**Kick-off: dual-arm wheeled service robot**

Our customer fits out hotels and reception halls, one site at a time. They want a robot that drives to a table, takes a drink or a small item, and hands it to a guest. They will write the site's routes and tasks themselves. We expect to build 50 a year.

What it must do:
- Take an item from a 750 mm table, 300 mm in from the edge, with the base stopped at that edge. It must see both the item and the guest's face.
- Hold a full one-litre bottle and pass it upright from one hand to the other.
- Carry a 4 kg bag by its handle in each hand.
- Drive at 1.2 m/s empty and 0.6 m/s loaded, on floors up to 5 mm out of flat.
- Climb the site's 1:12 ramps, empty or loaded.
- Stay at least 10 degrees from tipping in every pose with both hands loaded.
- Stop when its button is pressed or its front touches someone. The arms must not drop when power fails.
- Work two hours between charges.

Limits:
- Base at most 600 mm across, to turn between tables.
- Through an 800 mm doorway with the arms lowered.
- Under 1.5 m tall and under 90 kg.

What it must fit:
- The site's 24 V docks have two sprung fingers, 132 mm above the floor and 56 mm apart.
- The customer's own grippers fasten with six M4 screws on a 49 mm circle, round a 30 mm pilot.

The battery must come out without lifting the robot or dismantling its upper body.

This is a premium product: function comes before price. We are a small machine builder. Fifty a year will not pay for hardened moulds or dies, and a small bench team does all the assembly.

## Design

**What the table and the bag ask of an arm**

A cup on a 750 mm table is gripped about 850 mm up. I put the shoulders at 1,142 mm, with 256 mm from shoulder to elbow, 210 to the wrist and 144 to the tool face. The palm's grip lies 117 mm further out. With the hand level, the wrist reaches √(466² − 292²) = 363 mm forward and the grip 261 more. The shoulder is 16 mm ahead of the base's axis and the bumper 267, so the hand reaches 373 mm past the table's edge.

A lifting column would reach the floor too, but nobody asks for that. It would add a moving mass high up and one more axis to brake. The torso is fixed.

Six axes would place the hand but leave the elbow no choice, and a handover in front of the chest needs that choice. Each arm therefore has seven: roll and pitch alternate, and a last roll turns the hand.

**Joint torques, and what holds when power fails**

I size for 4.4 kg in the grip, level and fully stretched.

- Shoulder: 4.4 × 9.81 × 0.727 = 31 N m, plus about 21 for the arm and hand. The drive is rated 60 (0.8 N m × 100 × 0.75).
- Elbow: 20 + 8 = 28 N m, against 30 (0.5 × 80 × 0.75).
- Wrist: 11.3 + 2.5 = 13.8 N m, against 14. This is the tightest joint.

Three sizes of joint cartridge cover all fourteen joints, in links 84, 72 and 62 mm across. Each holds a frameless motor, a strain wave reducer with a crossed-roller output bearing, a brake, two encoders and a driver board. An arm stretched sideways tilts the first shoulder bearing with about 65 N m, or 1.2 kN across its 56 mm roller circle. The supplier must confirm that.

Shorting the motor windings would be the cheap way to hold an arm, but it gives no torque at rest. Every joint gets a spring-applied brake: 0.6 × 100 = 60 N m at the shoulder, 0.6 × 80 = 48 at the elbow and 0.25 × 100 = 25 at the wrist.

**Links that swallow their joints**

Each link is an A356 sand casting, bored for its cartridge. At 100 of each a year a pattern pays and a die does not. Radial screws hold the cartridge under a silicone band. At the shoulder's 107 N m peak, seven M3 screws at 38 mm radius take 107 / (7 × 0.038) = 400 N each.

Power and CAN pass through a 6 mm bore in every joint, board to board, with a keyed plug in each link. The only cable outside the arm is the loop to the hand.

**Hands that hook as well as pinch**

A two-jaw gripper would have to clamp a 4.4 kg bag with about 43 N at a friction of 0.5. Curled fingers carry the handle by shape: 11 N each at 33 mm is 0.36 N m. Each finger's drive gives 150 N × 8 mm = 1.2 N m, and its screw locks itself.

Six small linear actuators move each hand. Crossed links curl the outer finger joints, so those need no motors. The thumb's bending actuator has a 15.5 mm lever, and I estimate 15 N at its tip. At a friction of 0.5 that pinch holds 15 N of weight, against about 10 for a plastic bottle and 15 for a glass one.

The inner phalanges are milled aluminium and the ends are nylon on aluminium lugs, joined by 2 mm hardened pins. Covers and palms are sintered nylon, which needs no mould. The hand bolts to the customer's 49 mm pattern, so their grippers fit in its place.

**A base that stands on four wheels and drives on two**

Six wheels on a rigid frame would lift a driven tyre on an uneven floor. Four omni wheels, 113 mm to the side and 178 fore and aft, carry the robot. Swivel castors would need room to swing. Each 165 mm hub motor sits on a sprung arm: 34 N/mm × 6 mm × 65/120 = 110 N, plus about 30 N of its own weight, presses the tyre down. It moves 8 mm either way. With the floor 5 mm low, about 90 N remains.

At a friction of 0.5 the two tyres pull 140 N. A 1:12 ramp asks for 78 × 9.81 / 12 = 64 N, and the motors give 2 × 6 / 0.0825 = 145 N.

The 720 Wh battery lies 30 mm above the floor. The chassis and deck are 8 mm laser-cut steel, where weight helps.

**Torso, skin and head**

A 50 mm square aluminium extrusion carries the shoulders. Both loaded arms stretched ahead bend it with about 125 N m. Its section modulus is about 14,600 mm³, so the stress is 9 MPa. It leans 4 mrad, or 3 mm at the hands.

Skirts and torso shells are vacuum-formed ABS, routed to shape; one-sided tools suit 50 sets. The head is printed nylon. Two servos pan it 80 degrees and tilt it 60. About 0.4 kg at 54 mm needs 0.2 N m of the rated 1.

A lidar looks out through the slot between skirt and deck. Three ultrasonic sensors and a floor camera watch the way ahead for what it misses.

**Stopping**

The stop button and the bumper feed a two-channel safety relay. Wheels and arms brake to rest; after one second two contactors open and every brake closes. The computer stays on.

**Building and opening it**

Cartridges are built and tried on the bench, then slid into their links. The base goes together upward, then column, shoulder box, neck and shells. The arms are added link by link from the foot, so nobody lifts a whole arm. Four screws free the rear skirt. With the keeper plate and plug off, the battery slides out backward.

**Check against the brief**

- Table reach: met, 373 mm, or 340 with the wider base below. The camera, 1,317 mm up, looks about 46 degrees down at the item, and tilts up by as much as 60 for the guest's face.
- Bottle: to be tested; the thumb's force is an estimate. Glass leaves nothing in hand: the thumb's bending actuator must push twice as hard. Upright handover: to be tested.
- 4 kg bags: not yet shown. Shoulder and elbow are within their ratings, but at full stretch the wrist needs 4 × 9.81 × 0.261 + 2.5 = 12.7 N m of its 14, and the 2.5 is an estimate. The hand must be weighed; the shoulder bearing is still to be confirmed.
- Speed: met by rating, 1.5 m/s empty and 0.7 loaded.
- Uneven floor: met for the drive wheels, 8 mm each way. The four omni wheels are fixed, so on a floor 5 mm out of flat the robot can rock by 1.5 degrees. Whether one pair must hang on a pivot has to be settled with the new base.
- Ramp: met empty, with the arms hung, at 0.7 m/s. Missed loaded: the slope takes 4.8 degrees of a thin tipping margin. Loads must be held close in there: a hanging arm's grip is only 1,142 − 727 = 415 mm up, and a bag would land on the base. What the wider base below leaves has to be worked out.
- Tipping: missed. The loads alone, 8.8 kg at 0.73 m, shift the centre of mass 74 mm. With both arms stretched I estimate 4 degrees left ahead and 3 behind. A 600 mm base would give about 7 and cost 33 mm of reach. The computer refuses such poses and keeps the centre of mass within 90 mm of the axis, which leaves about 8 fore and aft. The base must grow to 600 mm, which leaves 8 + 3 = 11; the limit has to keep 10 sideways and on uneven floors.
- Stop: to be tested as a circuit. The bumper feels only what it meets within 41 mm of the floor; a first touch higher up is missed. Skirt, rim, chest, arms and hands need touch sensing that trips the same relay, at a force still to be tested; the hands must still be able to grip, and a guest to take the item. From 1.2 m/s the tyres need 87 × 1.2² / (2 × 140) = 0.45 m to stop the wider robot, so it must slow down near people. Arms held without power: met; the shoulder has least in hand, 60 against 52 N m. Over guests that is too thin; it needs 0.8 N m brakes, to hold 80, 1.5 times the load.
- Two hours: to be tested. About 80 W of electronics and 200 W of arms give 2.6 hours before driving.
- Base: met, 534 mm over the bumper. The wider one takes all 600.
- Doorway: met, 2 × (269 + 87) = 712 mm with a wrist loop turned outward and the thumbs forward.
- Height: met, 1,358 mm, and 1,362 while nodding.
- Mass: met by estimate as drawn, 70 kg specified and 78 by adding up the pieces. The wider base adds about 9 of steel, which makes 87 before touch sensing and stronger brakes; whether it stays under 90 has to be weighed.
- Dock pattern: met, contacts 132 mm up and 2 × 28 = 56 mm apart. Gripper pattern: met, six M4 threads on a 49 mm circle round a 30 mm bore. Battery access: met, from behind with the robot on its wheels and only the rear skirt, plug and keeper plate off.
- Cost: not costed.

Three weak spots stay open. The wrist runs at its rating with 4.4 kg; if the weighed hand asks for more than 14 N m, it needs a stronger drive. The arm joints have no hard stops and rely on the controller; stops must be added, as an overrun would twist the wires in the bores. The nod ends at 45 degrees once the head is panned by more than 5, to clear the shoulders.

Next, all before release and none yet in the model below:

1. Redraw the base, check the robot's mass and set its tipping limits.
2. Find brakes that fit the shoulder.
3. Lay out the touch sensing, and try it in a handover and with the slower speed near people.
4. Try the stronger thumb on wet glass.
5. Weigh the hand, settle the wrist's drive and draw the arm's hard stops.

design.py (build123d, millimetres) builds the pieces and their assembly, and ends with product, the parts list, where each made piece names the folder of its shop programs. Its other words: bodies: what moves as one, the first standing still; joins: how the copies of a body hold; joints: a tree, each at 0 in the pose drawn; stops: copies that meet at the end of a range; loops: pins that close a linkage; couples: gears, screws, belts and cables; rolls: how it runs on the floor; springs: their two ends; cables: drawn only; order: each copy with the way it comes from, and how far; show: about six seconds of the product at work; along: threaded on before the wire is fixed; yearly: how many are made in a year; spec: the ratings, loads, sizes and flows of such a product; drives: what moves each axis; tools: tool points with their payload. Part 1 of 6:

FILE: design.py
"""Dual-arm wheeled service robot: round base, hourglass torso, camera head, two seven-axis arms, two five-finger hands."""

import math
from bisect import bisect
from collections import defaultdict, namedtuple
from dataclasses import dataclass
from functools import cache
from itertools import accumulate

from build123d import *


X, Y, Z = Vector(1, 0, 0), Vector(0, 1, 0), Vector(0, 0, 1)
SIDES = (1, -1)
PITCH = {2: 0.4, 2.5: 0.45, 3: 0.5, 4: 0.7, 5: 0.8, 6: 1, 8: 1.25, 12: 1.75}
CLEAR = {2: 2.4, 2.5: 2.9, 3: 3.4, 4: 4.5, 5: 5.5, 6: 6.6, 8: 9}
CAP_HEAD = {2: 3.8, 2.5: 4.5, 3: 5.5, 4: 7, 5: 8.5, 6: 10, 8: 13}
SINK, RIM_SINK = 2.24, 2  # countersinks for ISO 10642 and ISO 14581 heads, in thread diameters
LEAD_IN, SLIP, TIGHT, BOND = 0.3, 0.04, 0.03, 0.06  # chamfer; play, interference and glue gap on the diameter


# ---------------------------------------------------------------- sizes: arm joints
# A spring brake lies behind the motor. The wrist's has a flange under the tie screws, and reaches that far over the rear cover's bearing boss.
# disc_z counts from the cover's rearmost face; slot: how far the way for the motor's wires reaches inside their middle.
BrakeSize = namedtuple("BrakeSize", "name d length flange disc_d disc_z slot")
ARM_BRAKE = BrakeSize("Brake", d=52, length=10, flange=0, disc_d=38, disc_z=(-8.4, -6.6), slot=2.45)
WRIST_BRAKE = BrakeSize("Wrist brake", d=44, length=8, flange=3, disc_d=32, disc_z=(-3.8, -2.6), slot=2.7)


@dataclass(frozen=True)
class JointSize:
    """A joint cartridge. z runs along its axis toward the output, from the face of the link that houses it."""

    name: str
    outer: float  # of the link
    bore: float  # of the link
    band: float
    collar: float
    gear: int  # strain wave size
    ratio: int
    gear_d: float
    gear_length: float
    spline_d: float
    stator_d: float
    rotor_d: float
    rotor_bore: float
    motor_room: float
    brake: BrakeSize
    lead_r: float  # of the hole for the motor's three wires
    lead_d: float  # of one wire
    rim_screw: float
    rim_screws: int  # under each band; at the joint's peak moment each takes under a third of the shear that it bears
    spigot: float  # of the output flange in the next link
    out_screw: float
    out_circle: float
    screws: int
    rated: float
    peak: float
    speed: float

    wrist = property(lambda j: j.brake is WRIST_BRAKE)
    z_out = property(lambda j: j.collar + SEAM_GAP)
    z_next = property(lambda j: j.z_out + j.collar)
    z_gear = property(lambda j: j.collar - j.gear_length)
    z_ring = property(lambda j: j.z_gear + GEAR_FLANGE)
    z_web = property(lambda j: j.z_gear - MOTOR_WEB)
    z_cover = property(lambda j: j.z_web - j.motor_room)
    z_brake = property(lambda j: j.z_cover - COVER_T)
    z_brake_seat = property(lambda j: j.z_brake + j.brake.flange)
    z_carrier = property(lambda j: j.z_brake_seat - j.brake.length)
    brake_proud = property(lambda j: j.z_brake - j.z_carrier)
    z_shaft = property(lambda j: j.z_carrier - 2.4)
    z_magnets = property(lambda j: j.z_shaft - RING_GAP - MAGNET_T)
    z_board = property(lambda j: j.z_carrier - CARRIER_H)
    board_d = property(lambda j: WRIST_BOARD_D if j.wrist else BOARD_D)
    seat = property(lambda j: j.outer - 2 * BAND_SEAT)
    band_bore = property(lambda j: round(j.seat * (1 - BAND_STRETCH), 1))
    rim_z = property(lambda j: j.band - RIM_SINK * j.rim_screw / 2 - SINK_ROOM)
    rim_pitch = property(lambda j: 360 / j.rim_screws)
    tie_circle = property(lambda j: (j.bore + j.gear_d) / 2)
    tie_length = property(lambda j: 5 * round((j.z_ring - j.z_brake + 6.5) / 5))
    depth = property(lambda j: 4 - j.z_brake)


LARGE = JointSize("large", outer=84, bore=76, band=8.5, collar=3, gear=20, ratio=100, gear_d=62, gear_length=28, spline_d=51, stator_d=60, rotor_d=36, rotor_bore=26,
                  motor_room=22, brake=ARM_BRAKE, lead_r=21.8, lead_d=1.7, rim_screw=3, rim_screws=8, spigot=16, out_screw=4, out_circle=40, screws=6, rated=60, peak=107, speed=180)
MEDIUM = JointSize("medium", outer=72, bore=64, band=7.5, collar=2.5, gear=17, ratio=80, gear_d=51, gear_length=25, spline_d=43, stator_d=50, rotor_d=30, rotor_bore=22,
                   motor_room=18, brake=ARM_BRAKE, lead_r=21.8, lead_d=1.7, rim_screw=2.5, rim_screws=8, spigot=15, out_screw=3, out_circle=32, screws=6, rated=30, peak=56, speed=225)
SMALL = JointSize("small", outer=62, bore=55, band=7, collar=2, gear=14, ratio=100, gear_d=43, gear_length=22, spline_d=35, stator_d=44, rotor_d=28, rotor_bore=20,
                  motor_room=16, brake=WRIST_BRAKE, lead_r=18.8, lead_d=1.2, rim_screw=2.5, rim_screws=6, spigot=12, out_screw=3, out_circle=26, screws=4, rated=14, peak=30, speed=225)  # 0.21 N m x 100 x 0.7
JOINT_SIZES = (LARGE, MEDIUM, SMALL)
SEAM_GAP, BAND_SEAT, BAND_T, BAND_STRETCH = 0.5, 0.8, 1, 0.007
GEAR_FLANGE, GEAR_PILOT, OUT_HUB, CUP_FLOOR, OUT_PILOT_D, OUT_PILOT_H = 6, 2, 10, 1.5, 16, 2.5
MOTOR_WEB, COVER_T, COVER_PILOT, WINDING = 3, 4, 1.6, 3.5
ROTOR_BEARING, TUBE_BEARING, WAVE_T = (15, 21, 4), (8, 12, 3.5), 0.45  # 6702 and MR128
CAM_SEAT_D, CAM_FROM, CAM_W, SHAFT_BORE, TUBE_BORE = 14, 2.8, 6, 9, 6
HUB_SEAT_D, TUBE_SEAT_D, END_GAP, LIGHT = 14, 7.3, 0.3, 0.02  # hubs and rings go on with a light press, up to a shoulder, and pull off again
BRAKE_AIR, BRAKE_SQUARE, BRAKE_BORE = 0.1, 18, 25
CARRIER_H, BOARD_D, WRIST_BOARD_D, BOARD_BORE, BOARD_RIM, BOARD_T, HEAT_RING_W = 6, 52, 45, 7, 3, 1.6, 4
WRIST_BOARD_CIRCLE, BRAKE_PLUG_ROOM = 40, (7, 4)  # of the wrist board's screws; width and height that its carrier leaves for the brake's plug
TIE_ANGLES, BOARD_ANGLES, LEAD_HOLE, MOTOR_PADS, MOTOR_PAD_PITCH = (45, 135, 225, 315), (90, 210, 330), 5, -19.6, 4.8
RING_DOWEL, DOWEL_LENGTH, BEARING_FIT = 3, 10, 0.01
RIM_SCREW_LENGTH, SPIGOT_WALL = 8, 3
SINK_ROOM, NECK_SHADOW = 0.6, 30  # from a countersink to the shoulder of the band's seat; the angle to each side of an elbow's neck where no driver reaches
CLOCK_PIN, CLOCK_ANGLE, CLOCK_Z, CLOCK_PROUD, CLOCK_NOTCH = (3, 8), 180, 2.5, 2.4, (3.1, 4.5)  # a pin that enters a notch in each link's mouth, under the band
MOTOR_TRACK, OUTPUT_TRACK, NONIUS_R, MAGNET_T = (29, 34), 23, 8.2, 1.5  # diameters of the encoders' magnet rings; the output's read head lies between its two tracks
RING_GAP, TRACK_SETBACK = 0.8, 0.5  # room behind the rotor, which the wave generator's thrust pushes back on its washer: to the output ring, and more to the motor's chip
BUS_PAD_R, BUS_PADS, BRAKE_LEAD, BUS_LOOP, SLACK_R = 19, {"plus": 43, "minus": 25, "CAN": 3}, (19.6, 66), 7, 7  # angles of the incoming lead; the outgoing one mirrors them
LOW_LOOP, LOW_ENTRY = (5.2, -3), (3.2, 5.5)  # behind a wrist's board the tinned ends are bent over: lift and outward lean of the outgoing lead, and of the incoming one at J6
BUS_WIRE_HOLE, MOTOR_WIRE_HOLE = 2.15, 1.75
BUS_PLUG, BUS_PLUG_X, BUS_RISE = (21, 5.3, 13.6), 9.5, 10  # XT30 (2+2), mated
SHOULDER_PLUG, BUS_FUSE, BUS_FUSE_GAP = (24, 8.3, 21), (3.2, 8), 4  # XT60 with the CAN plug beside it, mated; the axial fuse that guards the smaller plugs
PLUG_EAR, PLUG_EAR_T = 13, 2  # the shoulder's plug is screwed to the output flange by two ears
BUS_WIRES = {"plus": (2.2, "red plastic"), "minus": (2.2, "black rubber"), "CAN": (1.6, "yellow plastic")}  # 2 mm2 fine strand in thin ETFE; the CAN pair is drawn as one
FLOOR_T = 5  # under the output screws

# ---------------------------------------------------------------- sizes: arms
SHOULDER, SPLAY = (269, -16, 1142), 20  # where J1 and J2 cross; J1 points this far forward
FOOT_TO_SHOULDER, UPPER_ARM, FOREARM, WRIST_TO_FLANGE = 240.5, 256, 210, 144
ARM_JOINTS = (LARGE, LARGE, MEDIUM, MEDIUM, SMALL, SMALL, SMALL)
ARM_RANGE = (178, 130, 178, 135, 178, 128, 360)
ARM_POSE = {"left": (-19, -57, -64, -16, 177, 88, 66), "right": (-92, -28, -34, -47, 54, -68, 90)}
CAST_WALL, CAST_STOCK, BLEND = 3.6, 2, (12, 26)  # blend in the throat and over the back

# An elbow link runs along X from a roll joint's flange into the barrel of a pitch joint about Y. Neck rows: x, y0, y1, half height.
# spare: how far down the neck the bus lead's spare turn lies, and to which side.
# Each neck is waisted where the next link's cast flank folds against it at the end of the range
Elbow = namedtuple("Elbow", "size face mouth back edge spare neck")
SHOULDER_LINK = Elbow(LARGE, 101, 16, 69, 12, (0.3, -1),
                      ((-104, -42, 42, 42), (-88, -42, 42, 42), (-76, -42, 39, 37), (-66, -44, 23, 29), (-57, -48, 8, 25), (-48, -53, -3, 28), (-32, -62, -6, 31), (-10, -66, -6, 32)))
ELBOW_LINK = Elbow(MEDIUM, 104, 13, 67, 12, (0.5, 1),
                   ((-107, -36, 36, 36), (-91, -36, 36, 36), (-77, -38, 31, 31), (-65, -42, 18, 25), (-54, -47, 4, 22), (-43, -53, -3, 26), (-27, -61, -5, 28), (-8, -64, -5, 28)))
WRIST_LINK = Elbow(SMALL, 81, 11, 55, 10, (0.485, 1),
                   ((-84, -31, 31, 31), (-71, -31, 31, 31), (-61, -33, 28, 28), (-52, -36, 18, 22), (-44, -40, 4, 19.5), (-37, -44, -4, 21), (-23, -50, -6, 23), (-7, -52, -6, 23)))
BARREL_CROWN = 220

# A spoon link runs along X from a pitch joint's output to the tube that houses the next roll joint. Rows: x, y0, y1, half height.
Spoon = namedtuple("Spoon", "elbow size face scoop top cap_d rows room")
UPPER_LINK = Spoon(SHOULDER_LINK, MEDIUM, 146.5, (47, 76), 38, 72,
                   ((-42, -29, 65, 42), (24, -22, 56, 37), (46, -26, 44, 30.5), (70, -35, 39, 30.5), (98, -36, 37, 35), (125, -36, 36, 36), (148, -36, 36, 36)),
                   ((8, -15, 34, 22), (46, -21, 38, 25.5), (70, -31, 35, 26.5), (98, -30, 30, 30), (148, -30, 30, 30)))
FOREARM_LINK = Spoon(ELBOW_LINK, SMALL, 124.5, (41, 65), 35, 61,
                     ((-36, -27, 59, 36), (20, -20, 52, 32), (40, -22, 40, 25.5), (62, -30, 35, 26.5), (80, -31, 32.5, 30.5), (106, -31, 31, 31), (126, -31, 31, 31)),  # full at the foot of the bore, for the cast wall
                     ((6, -12, 31, 18), (40, -17, 34, 20.5), (62, -26, 31, 23), (86, -25.5, 25.5, 25.5), (126, -25.5, 25.5, 25.5)))
HAND_LINK = Spoon(WRIST_LINK, SMALL, 113, (35, 52), 32, 50,
                  ((-31, -21, 48, 31), (17, -17, 44, 28), (34, -22, 37, 24), (50, -30, 33, 25.5), (72, -31, 31, 30.5), (92, -31, 31, 31), (114.5, -31, 31, 31)),
                  ((5, -12, 28, 15), (34, -17, 31, 19), (50, -26, 29, 22), (72, -25.5, 25.5, 25.5), (114.5, -25.5, 25.5, 25.5)))
CAP_TILT, CAP_T, CAP_RIM, CAP_ANGLES = 5, 2, 7, (60, 180, 300)
ARM_FOOT_D, ARM_FOOT_T, ARM_FOOT_CIRCLE, ARM_FOOT_DOWEL = 107, 8, 96, (5, 12)
ARM_FOOT_LENGTH = FOOT_TO_SHOULDER - SHOULDER_LINK.face - LARGE.z_next
TOOL_LENGTH, TOOL_WALL, TOOL_CIRCLE, TOOL_PILOT_D = WRIST_TO_FLANGE - HAND_LINK.face - SMALL.z_next, 6, 49, 30
TOOL_PORT_Z, TOOL_CLOCK, PLUG_LENGTH, SOCKET_D, KEY_D, FINE_PITCH = 14, 60, 22, 8, 6, 0.5
CUFF_PLUG, ANGLED_PLUG = {"left": "Angled plug", "right": "Plug"}, (13, 25)  # height and reach of the angled plug's outlet
TOOL_BOARD, TOOL_BOARD_SCREW, HAND_PAD_PITCH = (39.5, 7), 17.2, 4.2
TOOL_PADS = {"plus": (-5.2, -11.2), "minus": (0, -12.4), "CAN": (5.8, -10.6), "hand": (0, 11.5), "key": (11, 5.2)}  # where the leads are soldered in, seen on the board's parts
TOOL_WIRE, TOOL_WIRES = 1.2, ("red plastic", "black rubber", "yellow plastic", "blue plastic")  # plus, minus and RS485: 0.34 mm2 in thin ETFE
WRIST_LOOP = {"left": (13, (50, -48, 16), (52, -42, 46), (0, -27, 52)), "right": (32, (21, 56, 52), (63, 18, 50), (49, -18, 66))}  # straight out of the flange's plug, then corners

# ---------------------------------------------------------------- sizes: hands (x along the hand from HAND_OUT ahead of the tool flange, z out of its back)
THUMB_SIDE = {"left": -1, "right": 1}
ADAPTER_D, ADAPTER_T, ADAPTER_FLOOR, WRIST_SCREW_X, WRIST_SCREW_ANGLES = 60, 13, 4, 8.5, (90, 210, 330)
WRIST_D, WRIST_BORE, WRIST_STEP, WRIST_END = 38, 22, 24, 42
HAND_OUT, CUFF_D, CUFF_END, CUFF_SEAM, HAND_PORT_X = 7, 56, 41, 14, 29  # the back's shell runs on over the wrist to the seam
PLATE_Z, PLATE_T, PLATE_OUTLINE, PLATE_SCREWS = 7.5, 3, ((26, 19), (46, 19), (75, 33), (138, 35.5)), ((30, 14.5), (38, 14.5))
PALM_Z, PALM_DEPTH, PALM_END, HAND_WALL, COVER_SCREWS = -14, 14, 130, 1.6, (68, 108)
# The back starts as the cuff's circle. Rows: x, half width, top, height of the widest line, fullness
BACK_ROWS = ((14.2, 28, 28, 0, 2), (35, 28, 28, 0, 2), (41, 29.5, 27.6, -1.5, 2.1), (47, 34.8, 26.3, -7, 2.7), (53, 36.3, 24.8, -7, 3.2), (64, 37.5, 22.5, -6, 3.8),
             (82, 39.5, 20.5, -6, 4.6), (105, 41.5, 19, -6, 5.4), (138, 43, 14, -6, 6), (158, 43, 13, -6, 6))
PALM_FULLNESS = ((41, 1.7), (52, 2.4), (70, 3), (130, 3.2))  # along x
# A hood covers each knuckle, with a notch between two: the nose's radius about the pins, the hoods' underside and front, and the root of a notch
KNUCKLE_NOSE, HOOD_Z, HOOD_END, HOOD_CORNER, NOTCH_X, NOTCH_R, FINGER_ROOM = 14.5, 9.9, 153, 6, 141.5, 1, 40.7
KNUCKLE_SEAM, SIDE_SCREWS, SIDE_SCREW_Z = (139, 0.6, 0.4), ((70, 32), (116, 36.8)), -8  # the seam's x, width and depth; x and inner face of the palm's two lugs
KNUCKLE_FLUTE = (24, 0.8, 12)  # length, depth and radius of the hollows that run out into the notches
GRASP = (110, 0, -45)  # the middle of what the hand holds
KNUCKLE_X, FINGER_PITCH, FINGER_FAN, PHALANX = 143, 21, 2.2, 33
FINGERS = {"index": (1.5, "Index end"), "middle": (0.5, "Middle end"), "ring": (-0.5, "Index end"), "little": (-1.5, "Little end")}
END_LENGTH = {"Index end": 53, "Middle end": 58, "Little end": 47, "Thumb end": 34}
TIP_LENGTH, TIP_D, TIP_SPIGOT = 22, 12.5, (9, 14)
END_FROM, TANG, TANG_R, GLUE = 8.3, 16, 1.8, 0.1  # a metal lug carries each end's two pins; its tang is bonded into the end
FINGER_PAD, FINGER_PAD_AT, HAND_BOARD, HAND_BOARD_SCREW = (8, 10.3, 2), (18, 0, -7.7), (30, 36, 5), 9
CHEEK, CORE, LUG, LINK = (5.2, 8), (-5, 5), (-3, 3), (3.3, 4.8)  # layers across a finger; a cheek and a link lie on each side
SHOE, SHOE_T, LEVER_R = 4, 2.6, 4.2  # a brass shoe on each end of an actuator's pin spreads its push over the lever's slot
SLOT_W, SLOT_OVER = 4.1, 1.8  # the slot's round ends lie this far beyond the shoe's travel
SHOE_SPACER, SHOE_SPACER_LENGTH = (3, 2.1), 3.5  # a tube on each side of the rod's eye keeps the shoes in their slots
PIN_D, PIN_PLAY, CRANK, CRANK_ANGLE = 2, 0.2, 6, 50
PIN_FAST, PIN_FREE = 1.98, 2.03  # reamed holes that grip a pin, and that turn on it
CHEEK_EDGE, INSIDE_R, CHANNEL_R = 1, 2.5, 4.1  # a cheek's outer edge, and the corners that the mill leaves
# The room between the cheeks: the limits in x and in z of each cut. What stays joins the cheeks
PHALANX_ROOM = (((-13, 46), (-16, 5.9)), ((-13, 11), (5.9, 8)), ((26, 46), (5.9, 8)))
THUMB_ROOT_ROOM = (((-21, 61), (-19, 8)), ((-21, 5), (8, 14)), ((42, 61), (8, 11)))
THUMB_MIDDLE_ROOM, THUMB_MIDDLE_STEP = (((6.5, 37), (9, -4.1)), ((13.5, 37), (-4.1, -9))), 10.8
FINGER_RANGE, FINGER_LEVER, LEVER_LEAD, BLOCK_X, BLOCK_SCREWS, KNUCKLE_STEP = 85, 8, 38, (-18.5, -13), (-15.5, -9), -2
# An actuator lies along X behind its flange. eye: the least and the most that its rod's eye stands ahead of the flange; ear: where one of its two screws is.
Actuator = namedtuple("Actuator", "name barrel length eye ear")
FOLDED, MOTOR_BESIDE = Actuator("Actuator", 10, 37, (9, 25), Y * 7.3), (12, 30, 9)  # for fingers and thumb swing; diameter, length and height of the gearmotor beside its screw
INLINE = Actuator("Thumb actuator", 12, 50, (5, 15), Z * 8.2)  # for the thumb's bend
NOSE_D, NOSE_LENGTH, ACTUATOR_FLANGE, ROD_D, ROD_HELD, ROD_EYE, GUIDE_W = 6, 2.5, (10, 2.2, 2.5), 3, 5, 4.2, 4.28  # the flange's width, rim and thickness
SEAT_HALF, SEAT_T = 9.5, 3.8  # the ears that a flange is screwed to
SWING_AXIS, SWING_RANGE, SWING_LEVER, BRACKET_X, BRACKET_NOSE, BRACKET_SCREWS = (21, -19.5), (24, 92), 8, (48.8, 58.8), (6.3, 12.5), (3.3, 9.7)
THUMB_ROOT, THUMB_SPREAD, THUMB_RANGE, THUMB_LENGTHS, THUMB_BASE_X = (72, 15.5), 57, 35, (47, 24), (45.8, 82)
THUMB_CRANK, THUMB_CRANK_ANGLE, THUMB_HEEL_ANGLE = 5, 15, 80  # the long link's cranks: the middle curls slower than the root, for force at the tip
THUMB_PIVOT, THUMB_GUIDE, THUMB_BELLY = (5, 18), 5.4, 4.5  # the pivot pin; half the run of the eye's guide, and the underside below it
# The black skins of the thumb's root and middle. Rows: x, width, underside, top, corner radius
SLEEVE_ROWS, SLEEVE_SPLIT, KNUCKLE_WINDOW = ((-4, 21, -18.8, 15.6, 6.5), (22, 24, -15, 14.4, 8.5), (49, 22, -10.8, 11.6, 6.5)), 5, (48, 3, 10.5)
SLEEVE_PROFILE = ((18, -20), (17, -12), (3, -5), (-3, 4), (-3, 30), (56, 30), (56, 8), (46, -6), (40, -20))  # cut away where the bend actuator and the middle come
THUMB_BAND_ROWS = ((9.6, 19.4, -10.3, 10.3, 4), (22.8, 19, -9.2, 9.2, 4))
THUMB_BAND_RELIEF = ((24, -2), (17, -11), (24, -11))  # room for the curled end
HAND_POSE = {"left": dict(curl=4, swing=25, bend=1), "right": dict(curl=80, swing=34, bend=22)}

# ---------------------------------------------------------------- sizes: base
BASE_R, SKIRT_T, SKIRT_Z, SKIRT_TOP_Z, SKIRT_DRAFT, SKIRT_EDGE = 252.5, 2.6, (26, 191.5), 202, 1, 10
SKIRT_SPLIT, SKIRT_SEAM = 130, 0.6  # the two shells part across the rear posts
COVER_BOLTS, FLOOR_CAMERA, FLOOR_CAMERA_Y, FLOOR_CAMERA_SCREW = (135, 55), (82, 26, 20), -236, (36.5, -215)
STRIP_Z, STRIP_ANGLES, STRIP_SLANT, STRIP_CORNER = (163, 183), (16, 100), 28, 4.5  # degrees from the front
STRIP_T, STRIP_LAP, STRIP_BOND, STRIP_PLAY, STRIP_DRAFT = 1.5, 4.5, 0.25, 0.6, 1.1  # each lens stands in its window on a flange that is bonded behind the wall
BUMPER_Z, BUMPER_D, BUMPER_ANGLE = 32, 15, 95
FACET, FACET_HALF, FACET_CORNER, FACET_SLOPE, FACET_BLEND = ((-249.3, 156), (-238, 202)), (36, 55), 14, 20, 14  # y and z of the recess's floor at foot and top, and its half widths there
EYE_Z, EYE_X, EYE_D = 170, (-28, 2, 28), 13
RIM_Z, RIM_T, RIM_EDGE, DECK_T, DECK_R = (241, 280), 4.2, (6, 2.5), 8, 247.5
SONAR_ANGLES, SONAR_Z, SONAR = (-56, 0, 56), 258, (49, 21)
LIDAR_Y, LIDAR_W, LIDAR_SCREW_X, LIDAR_STUDS = -184, 64, 22, (6.5, 4.5, (0, 19.5))
MAIN_SWITCH_AT, VENT_AT = (-213, -70), (198, -92)
DECK_SCREW_GROUPS = {"pair": ((229, 9), (229, -9)), "single": ((200, 0),), "inner": ((193, 0),)}
DECK_SCREW_ANGLES = {0: "pair", 54: "single", 126: "single", 180: "pair", 234: "single", 306: "single", 345: "inner"}
RIM_BLOCK_D = 16
CHASSIS_Z, CHASSIS_R, POST_D, POST_LENGTH, MIDDLE_T, MIDDLE_R = (98, 106), 243, 16, 80.5, 5, 226
MIDDLE_WINDOWS = (((0, 45), (140, 190)), ((0, 188), (130, 36)), ((182, 0), (40, 90)), ((-182, 0), (40, 90)))  # centre and size
MIDDLE_Z = CHASSIS_Z[1] + POST_LENGTH
LOWER_POSTS, UPPER_POSTS, RISER, RISER_D = (150, 110), (100, 85, (0, 45)), (0, -96), 32
WHEEL_D, WHEEL_W, TRACK, AXLE_D, AXLE_FLAT, WHEEL_BRAKE = 165, 45, 410, 15, 5.5, (76, 20)  # 6.5 inch hub motor with its brake
# The frame stands on four castors. Each drive wheel leads on a swing arm, whose spring presses it down with 110 N and lets it rise or fall 8
WHEEL_ARM_X, WHEEL_ARM_T, UNDERSIDE, PIVOT_Y, PIVOT_Z, PIVOT_BUSH, STOP_Y, STOP_PIN, STOP_HOLE = 138, 19.8, 28, 120, 45, (16, 18, 15), 80, 8, 13.5
SPRING_Y, SPRING_SEAT, SPRING_D, SPRING_WIRE, SPRING_COILS, SPRING_FREE, SPRING_PIN = 55, 62, 19, 3, 6, 42, (12, 16)  # 34 N/mm, fitted 6 shorter
SPRING_FITTED = CHASSIS_Z[0] - SPRING_SEAT
AXLE_CLAMP, CLAMP_SCREW_Y, CLAMP_GAP, AXLE_END = (16, 42, 10), 13.5, 0.4, 2
PIVOT_BLOCK_Y, PIVOT_BLOCK_T, PIVOT_BLOCK_H, PIVOT_SCREWS = (68, 136), 20, CHASSIS_Z[0] - UNDERSIDE, (78, 102, 126)
WHEEL_LEAD, WHEEL_LEAD_D = (130, -70), 16
SWITCH_LEAD_D, SWITCH_LANE, CLIP_W, CLIP_T, CLIP_REACH = 3, -117, 9, 1.2, 8  # the main switch's lead is clipped under the middle plate, inboard of the tyre
SWITCH_CLIPS = ((-160, MAIN_SWITCH_AT[1], 270), *((SWITCH_LANE, y, 180) for y in (-30, 40, 110)))  # x, y and the way to the screw
CASTOR_AT, OMNI_D, OMNI_W, OMNI_AXLE, OMNI_SCREWS, OMNI_PLATE = (113, 178), 75, 26, 8, (8, 18), (31, 50, 8)
ROLLERS, ROLLER_D, ROLLER_LENGTH = 5, 12.4, 28  # in each of an omni wheel's two rows
BATTERY_W, BATTERY_Y, BATTERY_Z, BATTERY_SOCKET, BATTERY_PLUG = 186, (-140, 210), (30, 97), (60, 16, 12), (30, 24, 28)  # the socket's x, diameter and depth
TRAY_T, TRAY_Y, TRAY_FLANGE, TRAY_LIP, TRAY_SCREW_X, TRAY_SCREW_Y = 2, (-134, 150), 117, (150, 24), 109.5, (-114, 30, 138)
CHASSIS_BACK, BATTERY_PLATE, BATTERY_PAD, PLATE_SCREW_X = 213, (76, 66, 3), (60, 36, 4), 26  # the pad is squeezed by a quarter
SKIRT_RESTS, SKIRT_SCREWS, CHASSIS_LUG = (20, 55), (114, 128, 145), 14  # degrees to each side of the front at which a lug of the chassis backs the skirt, or takes its screw
BASE_UNITS = {"Navigation board": -160, "Wheel driver": 10, "Charge module": 150}  # y
DECK_UNITS = (("Contactor", -48, -45, 0), ("Contactor", 48, -45, 0), ("Safety relay", -122, 40, 90), ("Brake chopper", 122, 40, 90))  # x, y and turn
CHARGE_Z, CHARGE_BLOCK, CONTACT, CONTACT_X, CHARGE_RIB = 132, (110, 36), (36, 22, 2), 28, (10, 7)

# ---------------------------------------------------------------- sizes: torso and head
TORSO_Y, TORSO_FOOT, TRIM_T, SHELL_T, SHELL_GAP, SHELL_DRAFT = 40, 284, 4, 2.45, 0.3, 2
# z, half width, depth and fullness in front
TORSO_ROWS = ((260, 200, 174, 3.1, 141, 3), (284, 192, 169, 3.1, 136, 3), (360, 168, 152, 2.9, 120, 2.8), (410, 151, 141, 2.8, 110, 2.7), (460, 136, 131, 2.7, 102, 2.6),
              (508, 123, 122, 2.6, 95, 2.5), (556, 113, 114, 2.5, 89, 2.4), (604, 106, 107, 2.4, 85, 2.4), (670, 99, 101, 2.3, 82, 2.4), (720, 95, 104, 2.3, 82, 2.4),
              (830, 90, 110, 2.2, 82, 2.4), (890, 95, 114, 2.1, 85, 2.4), (940, 104, 117, 2.1, 92, 2.4), (990, 121, 120, 2, 102, 2.4), (1040, 144, 123, 1.9, 111, 2.4),
              (1090, 167, 126, 1.75, 116, 2.4), (1145, 174, 115, 1.65, 116, 2.4), (1195, 167, 113, 1.65, 116, 2.4), (1240, 153, 113, 1.65, 116, 2.4))
CHEST_Y, CHEST_Z, CHEST_R, CHEST_TURN, ROOF_R, ROOF_TURN = -62, (660, 1058), 400, 14, 90, 82
BACK_Y, BACK_R, BACK_FALL = 140, 40, 4
V_OUTER, V_INNER = ((87, 1086), (63, 1015), (47, 908), (22, 712)), ((78, 1152), (55, 1072), (38, 965), (18, 776))
V_T, V_BOND = 1, 0.2
GRILLE_Z, GRILLE, MIC_Z, MIC_PITCH, MIC_D, BUTTON_Z, PANEL_HOLE = 1133, (75, 15), 1108, 36, 5, 1041, 22.3
STOP_AT, RESET_AT, PORTS_AT, PORTS, PORTS_DEPTH = (-48, 1055), (0, 1025), (42, 1056), (56, 24), 18
SERVICE_PORTS = {"Ethernet": (17, 12, 14), "HDMI": (3, 5.5, 15), "USB 1": (-8, 6, 13), "USB 2": (-19, 6, 13)}  # x from the panel's middle, width and height
VENT_Z, VENT_SLOT, VENT_PITCH, VENT_ROWS = (450, 1130), (56, 5), 10, 5
NECK_HOLE, ARM_HOLE = 86, 87
NECKLINE_POINT, NECKLINE_CORNER = (0, -55, 16), (52, -25, 8)  # the V's round point and its corners, from the neck's axis
COLLAR_SUNK, COLLAR_T, COLLAR_LAP, COLLAR_FLARE = 5, 1.6, 6, 8  # its floor below the shell's skin; the bonded lap; the cove round the neck
COLUMN, COLUMN_Y, COLUMN_WALL, COLUMN_PORTS, FRAME_T = 50, 68, 6, 17, 8
ARM_PLATE, ARM_PLATE_T, ARM_PLATE_SCREW, ARM_LEAD_Y = 108, 12, 45, -29
BOX_Z = SHOULDER[2] - ARM_PLATE / 2, SHOULDER[2] + ARM_PLATE / 2
COLUMN_Z = RIM_Z[1] + FRAME_T, BOX_Z[0] - FRAME_T
FOOT_PLATE, FOOT_BOLTS, GUSSET, GUSSET_SCREWS, GUSSET_FEET = (150, 150), (60, 55), (140, 90), (25, 70), 45
SHELF_Z, SHELF_HALF, SHELF_T, SHELF_SCREWS, SHELF_PASS = (385, 670), (120, 80), 4, (393, 662), (76, 545)
POWER_BOARD, POWER_BOARD_Z, POWER_HOLES, SPACER_H = (124, 84), 552, (57, 37), 6
POWER_PLUGS = {"battery plus": (-14, -32), "battery minus": (8, -32), "drives": (34, -32), "right arm": (8, 20), "left arm": (22, 20), "wheels": (36, 20), "chopper": (50, 20),
               "converter": (-42, 34), "navigation": (-26, 34), "safety relay": (-10.5, 34), "precharge": (8, 35), "power button": (-44, -34), "computer": (-29, -34)}
FUSE_Y, FUSE_PEG, FUSE_X = -1.6, 2.4, {"logic": -9, **{plug: POWER_PLUGS[plug][0] for plug in ("left arm", "right arm", "wheels", "chopper")}}
STAY_Z, STAY_H, BACK_SCREW_Z, SHELL_SPACER = (810, 985), 24, (700, 780, 1060), (10, 6)
UNITS = {"Computer": (130, 100, 50), "Converter": (74, 50, 26), "Network switch": (90, 58, 24), "USB hub": (90, 44, 20), "Navigation board": (110, 80, 36), "Wheel driver": (110, 80, 30),
         "Arm controller": (44, 40, 30), "Charge module": (74, 50, 22), "Contactor": (60, 37, 40), "Safety relay": (100, 80, 23), "Brake chopper": (100, 60, 30)}
SHELF_UNITS = {"Computer": (0, 452, -1), "Converter": (0, 626, -1), "Network switch": (64, 450, 1), "USB hub": (-62, 450, 1)}  # x, z, side of the shelf
EAR, EAR_T = 6, 2.6
NECK_D, NECK_WALL, NECK_Z, HUB_T, TILT_Z = 80, 3, BOX_Z[1] + FRAME_T + 1, 6, 1254
PAN_BEARING, NECK_LEAD_R, NECK_LEAD_D, NECK_SCREW_ANGLES = (25, 37, 7), 28, 10, (15, 165)  # 6805
LEAD_SLOT, LEAD_SLOT_DROP, LEAD_EYE, LEAD_EYE_Y = (8, 28), 14, (6, 3.2), 15  # the camera lead's slot: width, reach in front, end below the tilt axis behind; its eye's bore and throat
SERVO, SERVO_AXIS, SERVO_SCREWS, HORN_D, HORN_H, HORN_SCREW = (21.4, 51.1, 40), 11, (7, 34), 19, 1.5, 6.5
SERVO_BLOCK, SERVO_BLOCK_SCREW, YOKE_T, YOKE_W, YOKE_H, YOKE_SCREWS = (8, 32, 16), 12.5, 2, 20, 43, (11, 5)
HEAD, HEAD_Z, HEAD_EDGE, HEAD_END_R, HEAD_WALL, HEAD_HOLE, HEAD_SCREW_X = (250, 108, 100), 4, 37, 50, 2.5, (112, 96), 78
HEAD_Y, HEAD_HOLE_Y = -6, -4  # from the neck's axis
CAMERA, CAMERA_Z, CAMERA_SCREWS = (90, 25, 25), 63, 45  # RealSense D435: two M3, 45 apart
CAMERA_USB, USB_C, USB_PLUG = 18, (3.6, 9, 6), (14, 16)  # its USB-C socket lies in one end, this far behind the face; room for an angled plug


# ---------------------------------------------------------------- helpers: places, holes, turned outlines
def sin(angle):
    return math.sin(math.radians(angle))


def cos(angle):
    return math.cos(math.radians(angle))


def tan(angle):
    return math.tan(math.radians(angle))


def polar(r, angle, z=0):
    return Vector(r * cos(angle), r * sin(angle), z)


def spaced(count, start=0):
    return [start + 360 * k / count for k in range(count)]


def corners(x, y, centre=(0, 0)):
    return [(centre[0] + a * x, centre[1] + b * y) for a in SIDES for b in SIDES]


Drilled = namedtuple("Drilled", "at along d depth tap thread sink ream", defaults=(0, 0, 0, False))


def plain(at, along, d, depth, ream=False):
    return Drilled(Vector(at), Vector(along), d, depth, ream=ream)


def clearance(at, along, screw, depth, sunk=False):
    return Drilled(Vector(at), Vector(along), CLEAR[screw], depth, sink=round(SINK * screw, 2) * sunk)


def tapped(at, along, screw, thread):
    """Drilled three pitches deeper than its thread."""
    return Drilled(Vector(at), Vector(along), {8: 6.8, 12: 10.2}.get(screw, screw - PITCH[screw]), thread + 3 * PITCH[screw], screw, thread)


def fine_tapped(at, along, d, thread):
    return Drilled(Vector(at), Vector(along), d - FINE_PITCH, thread + 2 * FINE_PITCH, d, thread)


def drill(holes):
    """Cuts the holes, with their drill points, threads and countersinks, from the part being built."""
    tools = []
    for h in holes:
        r = h.d / 2
        mouth = [(h.sink / 2, -1), (h.sink / 2, 0), (r, h.sink / 2 - r)] if h.sink else [(h.tap / 2, -0.1), (h.tap / 2, h.thread), (r, h.thread)] if h.tap else [(r, -0.1)]
        outline = [(0, mouth[0][1]), *mouth, (r, h.depth), (0, h.depth + r / tan(59))]
        tools.append(Plane(h.at, z_dir=h.along) * Solid.revolve(Face(Wire.make_polygon([(x, 0, z) for x, z in outline])), 360, Axis.Z))
    add(tools, mode=Mode.SUBTRACT)


def stepped(start, *steps, inside=False, lead=LEAD_IN):
    """The outline (r, z) of a shaft or bore from z = start through steps (diameter, z where it ends), each free edge chamfered."""
    way, points, z = -1 if inside else 1, [], start
    for k, (d, end) in enumerate(steps):
        first, last = (lead if not 0 <= n < len(steps) else max(0, min(lead, way * (d - steps[n][0]) / 4)) for n in (k - 1, k + 1))
        points += [(d / 2 - way * first, z)] * bool(first) + [(d / 2, z + first), (d / 2, end - last)] + [(d / 2 - way * last, end)] * bool(last)
        z = end
    return points


def bored(start, *steps):
    return stepped(start, *steps, inside=True)


def spin(outside, inside=(), mode=Mode.ADD, on=Plane.XY):
    """Revolves an outline (r, z) about the normal of a plane, in the part being built. Without a bore it is solid."""
    inside = list(inside) or [(0, z) for r, z in (outside[0], outside[-1]) if r]
    with BuildSketch(Plane(on.origin, on.x_dir, -on.y_dir)) as outline:
        Polygon(*outside, *inside[::-1], align=None)
    revolve(outline.sketch, Axis(on.origin, on.z_dir), mode=mode)


def sleeve(d, bore, z0, z1, mode=Mode.ADD, on=Plane.XY):
    spin([(d / 2, z0), (d / 2, z1)], [(bore / 2, z0), (bore / 2, z1)], mode, on)


def block(x, y, z, radius=0, mode=Mode.ADD):
    """A block between the limits given for each axis, its upright edges rounded, in the part being built."""
    with BuildSketch(Plane.XY.offset(min(z))) as plan:
        with Locations((sum(x) / 2, sum(y) / 2)):
            size = abs(x[1] - x[0]), abs(y[1] - y[0])
            RectangleRounded(*size, radius) if radius else Rectangle(*size)
    extrude(plan.sketch, abs(z[1] - z[0]), mode=mode)


def prism(face, plane, start, end, mode=Mode.ADD):
    """Extrudes a flat outline between two offsets of a plane, in the part being built."""
    extrude(plane.offset(start) * face, end - start, dir=plane.z_dir, mode=mode)


def polygon(*points, radius=0):
    turning = sum(a[0] * b[1] - b[0] * a[1] for a, b in zip(points, points[1:] + points[:1]))
    with BuildSketch() as outline:
        Polygon(*(points if turning > 0 else points[::-1]), align=None)
        if radius:
            fillet(outline.vertices(), radius)
    return outline.sketch


def both_sides(*points):
    return (*points, *((-x, y) for x, y in points[::-1] if x))


def lobes(*circles):
    """The outline of a belt round circles (x, y, r), given anticlockwise; one with a negative radius presses the belt in from outside."""
    pairs = list(zip(circles, circles[1:] + circles[:1]))
    normals = [math.degrees(math.atan2(b[1] - a[1], b[0] - a[0]) - math.acos((a[2] - b[2]) / math.dist(a[:2], b[:2]))) for a, b in pairs]
    on = lambda c, angle: Vector(c[:2]) + polar(c[2], angle)
    edges = []
    for k, (a, b) in enumerate(pairs):
        before, after = normals[k - 1], normals[k]
        wrap = (after - before) % math.copysign(360, a[2])
        edges += [Edge.make_three_point_arc(on(a, before), on(a, before + wrap / 2), on(a, after)), Edge.make_line(on(a, after), on(b, after))]
    return Face(Wire(edges))


# ---------------------------------------------------------------- helpers: sculpted bodies
def through(rows):
    """A function that gives the row at any first coordinate, on curves that pass through the given rows and never overshoot them."""
    stations = [r[0] for r in rows]
    rates = [[(v - u) / (b[0] - a[0]) for u, v in zip(a, b)] for a, b in zip(rows, rows[1:])]
    slopes = [rates[0], *([2 * p * q / (p + q) if p * q > 0 else 0 for p, q in zip(a, b)] for a, b in zip(rates, rates[1:])), rates[-1]]

    def row(s):
        k = min(max(bisect(stations, s) - 1, 0), len(rows) - 2)
        h = stations[k + 1] - stations[k]
        t = (s - stations[k]) / h
        return [(1 + 2 * t) * (1 - t) ** 2 * a + t * (1 - t) ** 2 * h * p + t * t * (3 - 2 * t) * b + t * t * (t - 1) * h * q for a, b, p, q in zip(rows[k], rows[k + 1], slopes[k], slopes[k + 1])]

    return row


def between(a, b, count):
    return [a + (b - a) * k / count for k in range(count + 1)]


def arch(half, high, power, count=12):
    """Evenly spaced points over half a superellipse. power: 2 an ellipse, 3 full, 6 nearly square."""
    fine = [(c / (s := (abs(c / half) ** power + abs(r / high) ** power) ** (1 / power)), r / s) for c, r in ((cos(t), sin(t)) for t in between(0, 180, 360))]
    run = [0, *accumulate(math.dist(a, b) for a, b in zip(fine, fine[1:]))]
    spots = [(bisect(run, s) - 1, s) for s in between(0, run[-1], count)[1:-1]]
    return [(half, 0), *(tuple(u + (v - u) * (s - run[i]) / (run[i + 1] - run[i]) for u, v in zip(fine[i], fine[i + 1])) for i, s in spots), (-half, 0)]


def hoop(points):
    """A closed section through the points of its upper half, which start and end on a level plane, and their mirror image."""
    level, step = points[0].Z, (points[1] - points[0]).length
    halves = [(points, Z), ([Vector(p.X, p.Y, 2 * level - p.Z) for p in points[::-1]], -Z)]
    return Wire([Edge.make_spline(half, [way * step, way * -step], parameters=list(range(len(points))), scale=False) for half, way in halves])

def skinned(sections):
    """A solid, symmetric about z = 0, whose skin runs through the points of these half sections; its ends are flat."""
    upper = Face.make_surface_from_array_of_points(sections, tol=0.12)
    ends = [min(upper.edges(), key=lambda e: e.distance_to(points[len(points) // 2])) for points in (sections[0], sections[-1])]
    solid = Solid(Shell([upper, upper.mirror(Plane.XY), *(Face(Wire([e, e.mirror(Plane.XY)])) for e in ends)]))
    return solid.fix()


def limb(rows, nose=0, power=2):
    """A smooth solid along X through rows (x, y0, y1, half height); nose closes its first end with a dome of that depth."""
    x, y0, y1, high = rows[0]
    row = through([(x + nose, y0, y1, high), *rows[1:]] if not nose else [rows[0], (x + nose, y0, y1, high), *rows[1:]])
    mid, half = (y0 + y1) / 2, (y1 - y0) / 2
    dome = [(x + nose * (1 - cos(a)), mid - half * sin(a), mid + half * sin(a), high * sin(a)) for a in range(10, 90, 10)] if nose else []
    laid = dome + [row(s) for s in between(x + nose, rows[-1][0], 18)]
    return Solid.make_loft([hoop([Vector(x, (y0 + y1) / 2 + u, v) for u, v in arch((y1 - y0) / 2, high, power)]) for x, y0, y1, high in laid])


# ---------------------------------------------------------------- arm links: sand castings, parted on z = 0
def roll_plane(x, way=1):
    return Plane((x, 0, 0), Y, X * way)


def pitch_plane(link, lift=0):
    """The barrel's mouth, turned so that one of the output's screws lies in line with the neck."""
    return Plane((0, link.mouth + lift, 0), (-X).rotate(Axis.Y, -180 / link.size.screws), Y)


def rim_places(j, z, barrel=False):
    """Where the radial screws under a band sit, clear of the tie screws, and the way out; an elbow's barrel has none toward its neck."""
    ways = [polar(1, a) for a in spaced(j.rim_screws, CLOCK_ANGLE + j.rim_pitch / 2)]
    return [(out * (j.seat / 2) + Z * z, out) for out in ways if not barrel or out.get_angle(polar(1, 180 / j.screws)) > NECK_SHADOW]


def moved_holes(plane, holes):
    return [h._replace(at=plane.from_local_coords(h.at), along=plane.from_local_coords(h.along) - plane.origin) for h in holes]


def mouth_holes(j, plane, barrel=False):
    return moved_holes(plane, [clearance(at, -out, j.rim_screw, 5)._replace(sink=RIM_SINK * j.rim_screw) for at, out in rim_places(j, -j.rim_z, barrel)])


def cut_notch(j, plane):
    """The notch in a mouth's edge, which sets the joint's zero and lines up its ring of screws."""
    wide, deep = CLOCK_NOTCH
    prism(polygon(*both_sides((wide / 2, j.bore / 2 - 1), (wide / 2, j.outer / 2 + 1))), Plane(plane.location * Rot(0, 0, CLOCK_ANGLE - 90)), -deep, 1, Mode.SUBTRACT)


def clock_hole(j, on_flange):
    """For the pin that enters the notch: in the collar ring, or in the output flange."""
    angle, z = (-CLOCK_ANGLE, j.z_next + CLOCK_Z) if on_flange else (CLOCK_ANGLE, -CLOCK_Z)
    return plain(polar(j.bore / 2, angle, z), polar(-1, angle), CLOCK_PIN[0], CLOCK_PIN[1] - CLOCK_PROUD + 0.4 if on_flange else (j.bore - j.gear_d) / 2 + 1, ream=True)


def cut_mouth(j, plane, depth):
    """Faces a link's open end, bores it for a cartridge or flange, and cuts the seat of its band."""
    r, far = j.bore / 2, j.outer / 2 + 2
    spin([(r, -depth), (r, -0.5), (r + 0.5, 0), (j.seat / 2, 0), (j.seat / 2, -j.band), (far, -j.band), (far, 4)], mode=Mode.SUBTRACT, on=plane)
    cut_notch(j, plane)


@cache
def elbow_body(link, hollow=False):
    """Neck and barrel, blended, as one loft whose sections fan round the throat between them; hollow gives the room inside."""
    j, neck = link.size, through(link.neck)
    seat_wall = (j.outer - j.bore) / 2 + CAST_STOCK
    radius, back, edge = (j.outer / 2 - seat_wall, link.back - CAST_WALL, link.edge - 3) if hollow else (j.outer / 2, link.back, link.edge)
    wall = through([(link.neck[0][0], seat_wall), (link.neck[1][0], seat_wall), (link.neck[3][0], CAST_WALL), (0, CAST_WALL)])

    def oval(x, y, z):
        _, y0, y1, high = neck(min(x, link.neck[-1][0]))
        return math.hypot((2 * y - y0 - y1) / (y1 - y0), z / high, max(x - link.neck[-1][0], 0) / high) - 1

    def outside(x, y, z):
        level = oval(x, y, z)
        to_neck = level * 0.1 / max(math.hypot(oval(x + 0.1, y, z) - level, oval(x, y + 0.1, z) - level, oval(x, y, z + 0.1) - level), 1e-4) + hollow * wall(min(x, 0))[1]
        u, v = math.hypot(x, z) - radius + edge, (x * x + z * z) / (2 * BARREL_CROWN) - y - back + edge
        to_barrel = math.hypot(max(u, 0), max(v, 0)) + min(max(u, v), 0) - edge
        blend = BLEND[0] + (BLEND[1] - BLEND[0]) * sin(90 * min(max(-y / (0.7 * link.back), 0), 1)) ** 2
        return min(to_neck, to_barrel) - max(blend - abs(to_neck - to_barrel), 0) ** 3 / (6 * blend**2)

    def skin(start, way):
        reach, ray = 0, list(zip(start, way))
        for step in (4, 1, 0.25, 0.05, 0.01, 0.002):
            while outside(*(p + w * (reach + step) for p, w in ray)) < 0:
                reach += step
        return start + way * reach

    def section(centre, across):
        fine = [skin(centre, across * cos(t) + Z * round(sin(t), 9)) for t in between(0, 180, 60)]
        run = [0, *accumulate((b - a).length for a, b in zip(fine, fine[1:]))]
        spots = [(bisect(run, s) - 1, s) for s in between(0, run[-1], 24)[1:-1]]
        turns = [3 * (i + (s - run[i]) / (run[i + 1] - run[i])) for i, s in spots]
        return [fine[0], *(skin(centre, across * cos(t) + Z * sin(t)) for t in turns), fine[-1]]

    throat = Vector(-j.outer / 2 - 5, link.mouth - 6, 0)
    straight = [(Vector(x, sum(neck(x)[1:3]) / 2, 0), -Y) for x in between(-link.face - CAST_STOCK, throat.X, 12)[:-1]]
    fan = [(throat + polar(j.outer / 2 + 2, -a), polar(1, -a)) for a in between(90, 0, 24)]
    mouth = [(Vector(0, y, 0), X) for y in between(throat.Y, link.mouth + CAST_STOCK, 2)[1:]]
    return skinned([section(*s) for s in straight + fan + mouth])


def elbow_mouths(link):
    """Plane and bore depth of the end that sits on the flange, and of the barrel."""
    return (roll_plane(-link.face, -1), link.size.spigot + 0.5), (pitch_plane(link), link.size.depth)


def elbow_holes(link):
    return mouth_holes(link.size, roll_plane(-link.face, -1)) + mouth_holes(link.size, pitch_plane(link), barrel=True)


def elbow_link(link):
    with BuildPart() as part:
        add(elbow_body(link))
        for plane, depth in elbow_mouths(link):
            cut_mouth(link.size, plane, depth)
        add(elbow_body(link, True), mode=Mode.SUBTRACT)
        drill(elbow_holes(link))
    return part.part


def spoon_seat(link):
    """y of the face that sits on the pitch joint's output."""
    return link.elbow.mouth + link.elbow.size.z_out


def seat_plane(link):
    return pitch_plane(link.elbow, link.elbow.size.z_out)


def cap_plane(link):
    return Plane((0, link.top, 0), polar(1, CAP_TILT), polar(1, 90 + CAP_TILT))


def scoop(link, lift=0, shift=0, draft=2):
    """The room that a spoon leaves for the barrel: a flat over the output, and a drafted slope down to the tube's far side."""
    y, (near, far), low = spoon_seat(link) + lift, link.scoop, -link.size.outer / 2
    slope = lambda at: near + shift + (far - near) * (spoon_seat(link) - at) / (spoon_seat(link) - low)
    outline = lambda z, dx: Wire.make_polygon([(-60, y, z), (slope(y) + dx, y, z), (slope(-60) + dx, -60, z), (-60, -60, z)])
    return Solid.make_loft([outline(z, abs(z) * tan(draft)) for z in (-50, 0, 50)], ruled=True)


@cache
def spoon_body(link):
    return limb(link.rows, nose=-link.rows[0][0])


@cache
def spoon_room(link):
    return limb(link.room).cut(scoop(link, FLOOR_T + CAST_STOCK, 4.5))


def output_places(j, z):
    return [polar(j.out_circle / 2, a, z) for a in spaced(j.screws, 180 / j.screws)]


def output_dowel(j, z, way, depth):
    """The hole for the dowel that sets the next link's zero and shares the torque with its screws."""
    return plain((j.out_circle / 2, 0, z), way, j.out_screw, depth, ream=True)


def cap_places(link):
    return [polar((link.cap_d - CAP_RIM) / 2 - 0.5, a) for a in CAP_ANGLES]


def spoon_holes(link):
    j = link.elbow.size
    return [*mouth_holes(link.size, roll_plane(link.face)),
            *moved_holes(seat_plane(link), [*(clearance(at, -Z, j.out_screw, FLOOR_T + 1) for at in output_places(j, FLOOR_T)), output_dowel(j, FLOOR_T, -Z, FLOOR_T + 1)]),
            *moved_holes(cap_plane(link), [tapped(at, -Z, 2, 5) for at in cap_places(link)])]


def spoon_link(link):
    seat = seat_plane(link)
    with BuildPart() as part:
        add(spoon_body(link))
        add(scoop(link), mode=Mode.SUBTRACT)
        sleeve(2 * link.cap_d, 0, 0, 40, Mode.SUBTRACT, cap_plane(link))
        spin([(OUT_PILOT_D / 2, -1), (OUT_PILOT_D / 2, FLOOR_T), (link.cap_d / 2 - CAP_RIM, FLOOR_T), (link.cap_d / 2 - CAP_RIM, 40)], mode=Mode.SUBTRACT, on=seat)
        cut_mouth(link.size, roll_plane(link.face), link.size.depth)
        add(spoon_room(link), mode=Mode.SUBTRACT)
        drill(spoon_holes(link))
    return part.part


def make_joint_cap(link):
    with BuildPart() as part:
        sleeve(link.cap_d, 0, 0, CAP_T)
        fillet(part.edges().filter_by(GeomType.CIRCLE).sort_by(Axis.Z)[-1], 1.2)
        sleeve(link.cap_d - 2 * CAP_RIM - 1, link.cap_d - 2 * CAP_RIM - 4, -1.5, 0)
        drill([clearance(at + Z * CAP_T, -Z, 2, CAP_T, sunk=True) for at in cap_places(link)])
    return part.part


def make_shoulder_link():
    return elbow_link(SHOULDER_LINK)


def make_upper_arm_link():
    return spoon_link(UPPER_LINK)


def make_elbow_link():
    return elbow_link(ELBOW_LINK)


def make_forearm_link():
    return spoon_link(FOREARM_LINK)


def make_wrist_link():
    return elbow_link(WRIST_LINK)


def make_hand_link():
    return spoon_link(HAND_LINK)


# ---------------------------------------------------------------- turned pieces of the arms
Turned = namedtuple("Turned", "outside inside holes", defaults=((),))


def turned(piece):
    with BuildPart() as part:
        spin(piece.outside, piece.inside)
        if piece.holes:
            drill(piece.holes)
    return part.part


def arm_foot_places(z):
    return [polar(ARM_FOOT_CIRCLE / 2, a, z) for a in spaced(4)]


def arm_foot_dowels(way, depth):
    return [plain(polar(ARM_FOOT_CIRCLE / 2, a), way, ARM_FOOT_DOWEL[0], depth, ream=True) for a in spaced(2, 45)]


FOOT_MOUTH, TOOL_MOUTH = Plane.XY.offset(ARM_FOOT_LENGTH), Plane((0, 0, 0), X, -Z)


def notched(piece, j, mouth):
    with BuildPart() as part:
        add(turned(piece))
        cut_notch(j, mouth)
    return part.part


def arm_foot():
    j, end = LARGE, ARM_FOOT_LENGTH
    return Turned(stepped(0, (ARM_FOOT_D, ARM_FOOT_T), (j.outer, end - j.band), (j.seat, end)), bored(0, (j.bore + 1, end - j.depth), (j.bore, end)),
                  [*mouth_holes(j, FOOT_MOUTH), *(clearance(at, -Z, 5, ARM_FOOT_T + 1) for at in arm_foot_places(ARM_FOOT_T)), *arm_foot_dowels(Z, ARM_FOOT_T + 1)])


def make_arm_foot():
    return notched(arm_foot(), LARGE, FOOT_MOUTH)


def tool_places(z):
    return [polar(TOOL_CIRCLE / 2, a, z) for a in spaced(6)]


def plug_ears(z):
    return [Vector(0, s * PLUG_EAR, z) for s in SIDES]


def tool_board_places(z):
    return [polar(TOOL_BOARD_SCREW, a, z) for a in (210, 330)]


def tool_flange():
    """Its socket faces +Y, with a teach button to each side."""
    j, r = SMALL, SMALL.outer / 2
    return Turned(stepped(0, (j.seat, j.band), (j.outer, TOOL_LENGTH)), bored(0, (j.bore, j.band + 0.5), (40, TOOL_LENGTH - TOOL_WALL), (TOOL_PILOT_D, TOOL_LENGTH)),
                  [*mouth_holes(j, TOOL_MOUTH), *(tapped(at, -Z, 4, 8) for at in tool_places(TOOL_LENGTH)),
                   *(tapped(at, -Z, 2, TOOL_WALL + 1) for at in tool_board_places(TOOL_LENGTH)),
                   *(fine_tapped(polar(r, a, TOOL_PORT_Z), polar(-1, a), d, 12.5) for a, d in ((90, SOCKET_D), (90 - TOOL_CLOCK, KEY_D), (90 + TOOL_CLOCK, KEY_D)))])


def make_tool_flange():
    return notched(tool_flange(), SMALL, TOOL_MOUTH)


def tie_places(j, z):
    return [polar(j.tie_circle / 2, a, z) for a in TIE_ANGLES]


def ring_dowel(j, way, depth):
    return plain((j.tie_circle / 2, 0, j.z_ring), way, RING_DOWEL, depth, ream=True)


def board_places(j, z):
    return [polar(WRIST_BOARD_CIRCLE / 2 if j.wrist else BOARD_D / 2 - BOARD_RIM, a, z) for a in BOARD_ANGLES]


def lead_place(j, z):
    """Where the motor's leads run back to the board."""
    return Vector(0, -j.lead_r, z)


def collar_ring(j):
    """Carries the reducer in the link's bore; its collar is the bright ring beside the band."""
    wall = (j.bore - j.gear_d) / 2
    return Turned(stepped(j.z_ring, (j.bore - SLIP, 0), (j.outer, j.collar)), bored(j.z_ring, (j.gear_d, j.collar)),
                  [*(tapped(out * (j.bore / 2) + Z * at.Z, -out, j.rim_screw, wall + 1.5) for at, out in rim_places(j, -j.rim_z)),
                   *(tapped(at, Z, j.rim_screw, j.tie_length - j.z_ring + j.z_brake + 1) for at in tie_places(j, j.z_ring)), ring_dowel(j, Z, DOWEL_LENGTH / 2 + 1), clock_hole(j, False)])


def make_collar_ring(j):
    return turned(collar_ring(j))


def motor_housing(j):
    _, seat, width = ROTOR_BEARING
    return Turned(stepped(j.z_cover, (j.bore - 1, j.z_gear), (j.spline_d + 3 - SLIP, j.z_gear + GEAR_PILOT)),
                  bored(j.z_cover, (j.stator_d, j.z_web - WINDING), (j.stator_d - 2, j.z_web), (seat + BEARING_FIT, j.z_web + width), (seat - 1.6, j.z_gear + GEAR_PILOT)),
                  [clearance(at, Z, j.rim_screw, j.z_gear - j.z_cover + 0.5) for at in tie_places(j, j.z_cover)])


def make_motor_housing(j):
    return turned(motor_housing(j))


def rear_cover(j):
    """In the wrist it is turned down to a boss round the bearing, which centres the brake; its rim is clamped between the housing and the brake's flange."""
    _, seat, width = ROTOR_BEARING
    back, top, boss = j.z_brake_seat, j.z_cover + COVER_PILOT, [(BRAKE_BORE - SLIP, j.z_brake_seat)] * j.wrist
    return Turned(stepped(j.z_brake, *boss, (j.bore - 1, j.z_cover), (j.stator_d - SLIP, top)), bored(j.z_brake, (seat - 3, top - width - WAVE_T), (seat + BEARING_FIT, top)),
                  [*(clearance(at, Z, j.rim_screw, j.z_cover - back + 0.5) for at in tie_places(j, back)), *(tapped(at, Z, 2, top - back + 1) for at in board_places(j, back) if not j.wrist),
                   plain(lead_place(j, back), Z, LEAD_HOLE, top - back + 0.5)])


def make_rear_cover(j):
    return turned(rear_cover(j))


def rotor_shaft(j, stock=0):
    """The seats of the hubs, the bearings and the wave generator are ground; stock is what the lathe leaves on them."""
    d, rear = ROTOR_BEARING[0], j.z_cover + COVER_PILOT
    return Turned(stepped(j.z_shaft, (HUB_SEAT_D + LIGHT + stock, j.z_brake - END_GAP), (d + BEARING_FIT + stock, rear), (d + 1.6, rear + 1), (j.rotor_bore - BOND, j.z_web - WINDING),
                          (j.rotor_bore + 1.5, j.z_web - 1), (d + 1.6, j.z_web), (d + BEARING_FIT + stock, j.z_gear + CAM_FROM), (CAM_SEAT_D + TIGHT + stock, j.z_gear + CAM_FROM + CAM_W)),
                  bored(j.z_shaft, (TUBE_BEARING[1] + SLIP, j.z_shaft + TUBE_BEARING[2]), (TUBE_BEARING[1] - 1.2, j.z_shaft + TUBE_BEARING[2] + 1), (SHAFT_BORE, j.z_gear + CAM_FROM + CAM_W)))


def make_rotor_shaft(j):
    return turned(rotor_shaft(j))


def cable_tube(j):
    """Ground down at both ends: one shoulder stops on the flexspline, the other takes the output encoder's ring."""
    seat, top = TUBE_SEAT_D + LIGHT, j.z_out + OUT_PILOT_H
    return Turned(stepped(j.z_magnets, (seat, j.z_magnets + MAGNET_T), (TUBE_BEARING[0] - SLIP, j.z_out - OUT_HUB - CUP_FLOOR), (seat, top), lead=0.15), [(TUBE_BORE / 2, j.z_magnets), (TUBE_BORE / 2, top)])


def make_cable_tube(j):
    return turned(cable_tube(j))


def output_flange(j, short=False):
    """A thick ring takes the screws, and a thin spigot goes on from it into the link; the tool flange has room for the ring only."""
    ring, top = j.z_next + j.band, j.z_next + j.spigot
    bores = [(OUT_PILOT_D, j.z_out + FLOOR_T), (j.bore - 19, ring)] + [(j.bore - 2 * SPIGOT_WALL, top)] * (not short)
    return Turned(stepped(j.z_out, (j.outer, j.z_next), (j.bore - SLIP, bores[-1][1])), bored(j.z_out, *bores),
                  [*(tapped(out * (j.bore / 2) + Z * at.Z, -out, j.rim_screw, 6.2) for at, out in rim_places(j, j.z_next + j.rim_z)),
                   *(clearance(at, Z, j.out_screw, FLOOR_T + 0.5) for at in output_places(j, j.z_out)), output_dowel(j, j.z_out, Z, FLOOR_T + 1), clock_hole(j, True),
                   *(tapped(at, Z, 2, FLOOR_T + 1) for at in plug_ears(j.z_out) if j is LARGE)])


def make_output_flange(j):
    return turned(output_flange(j))


def make_tool_hub():
    return turned(output_flange(SMALL, short=True))
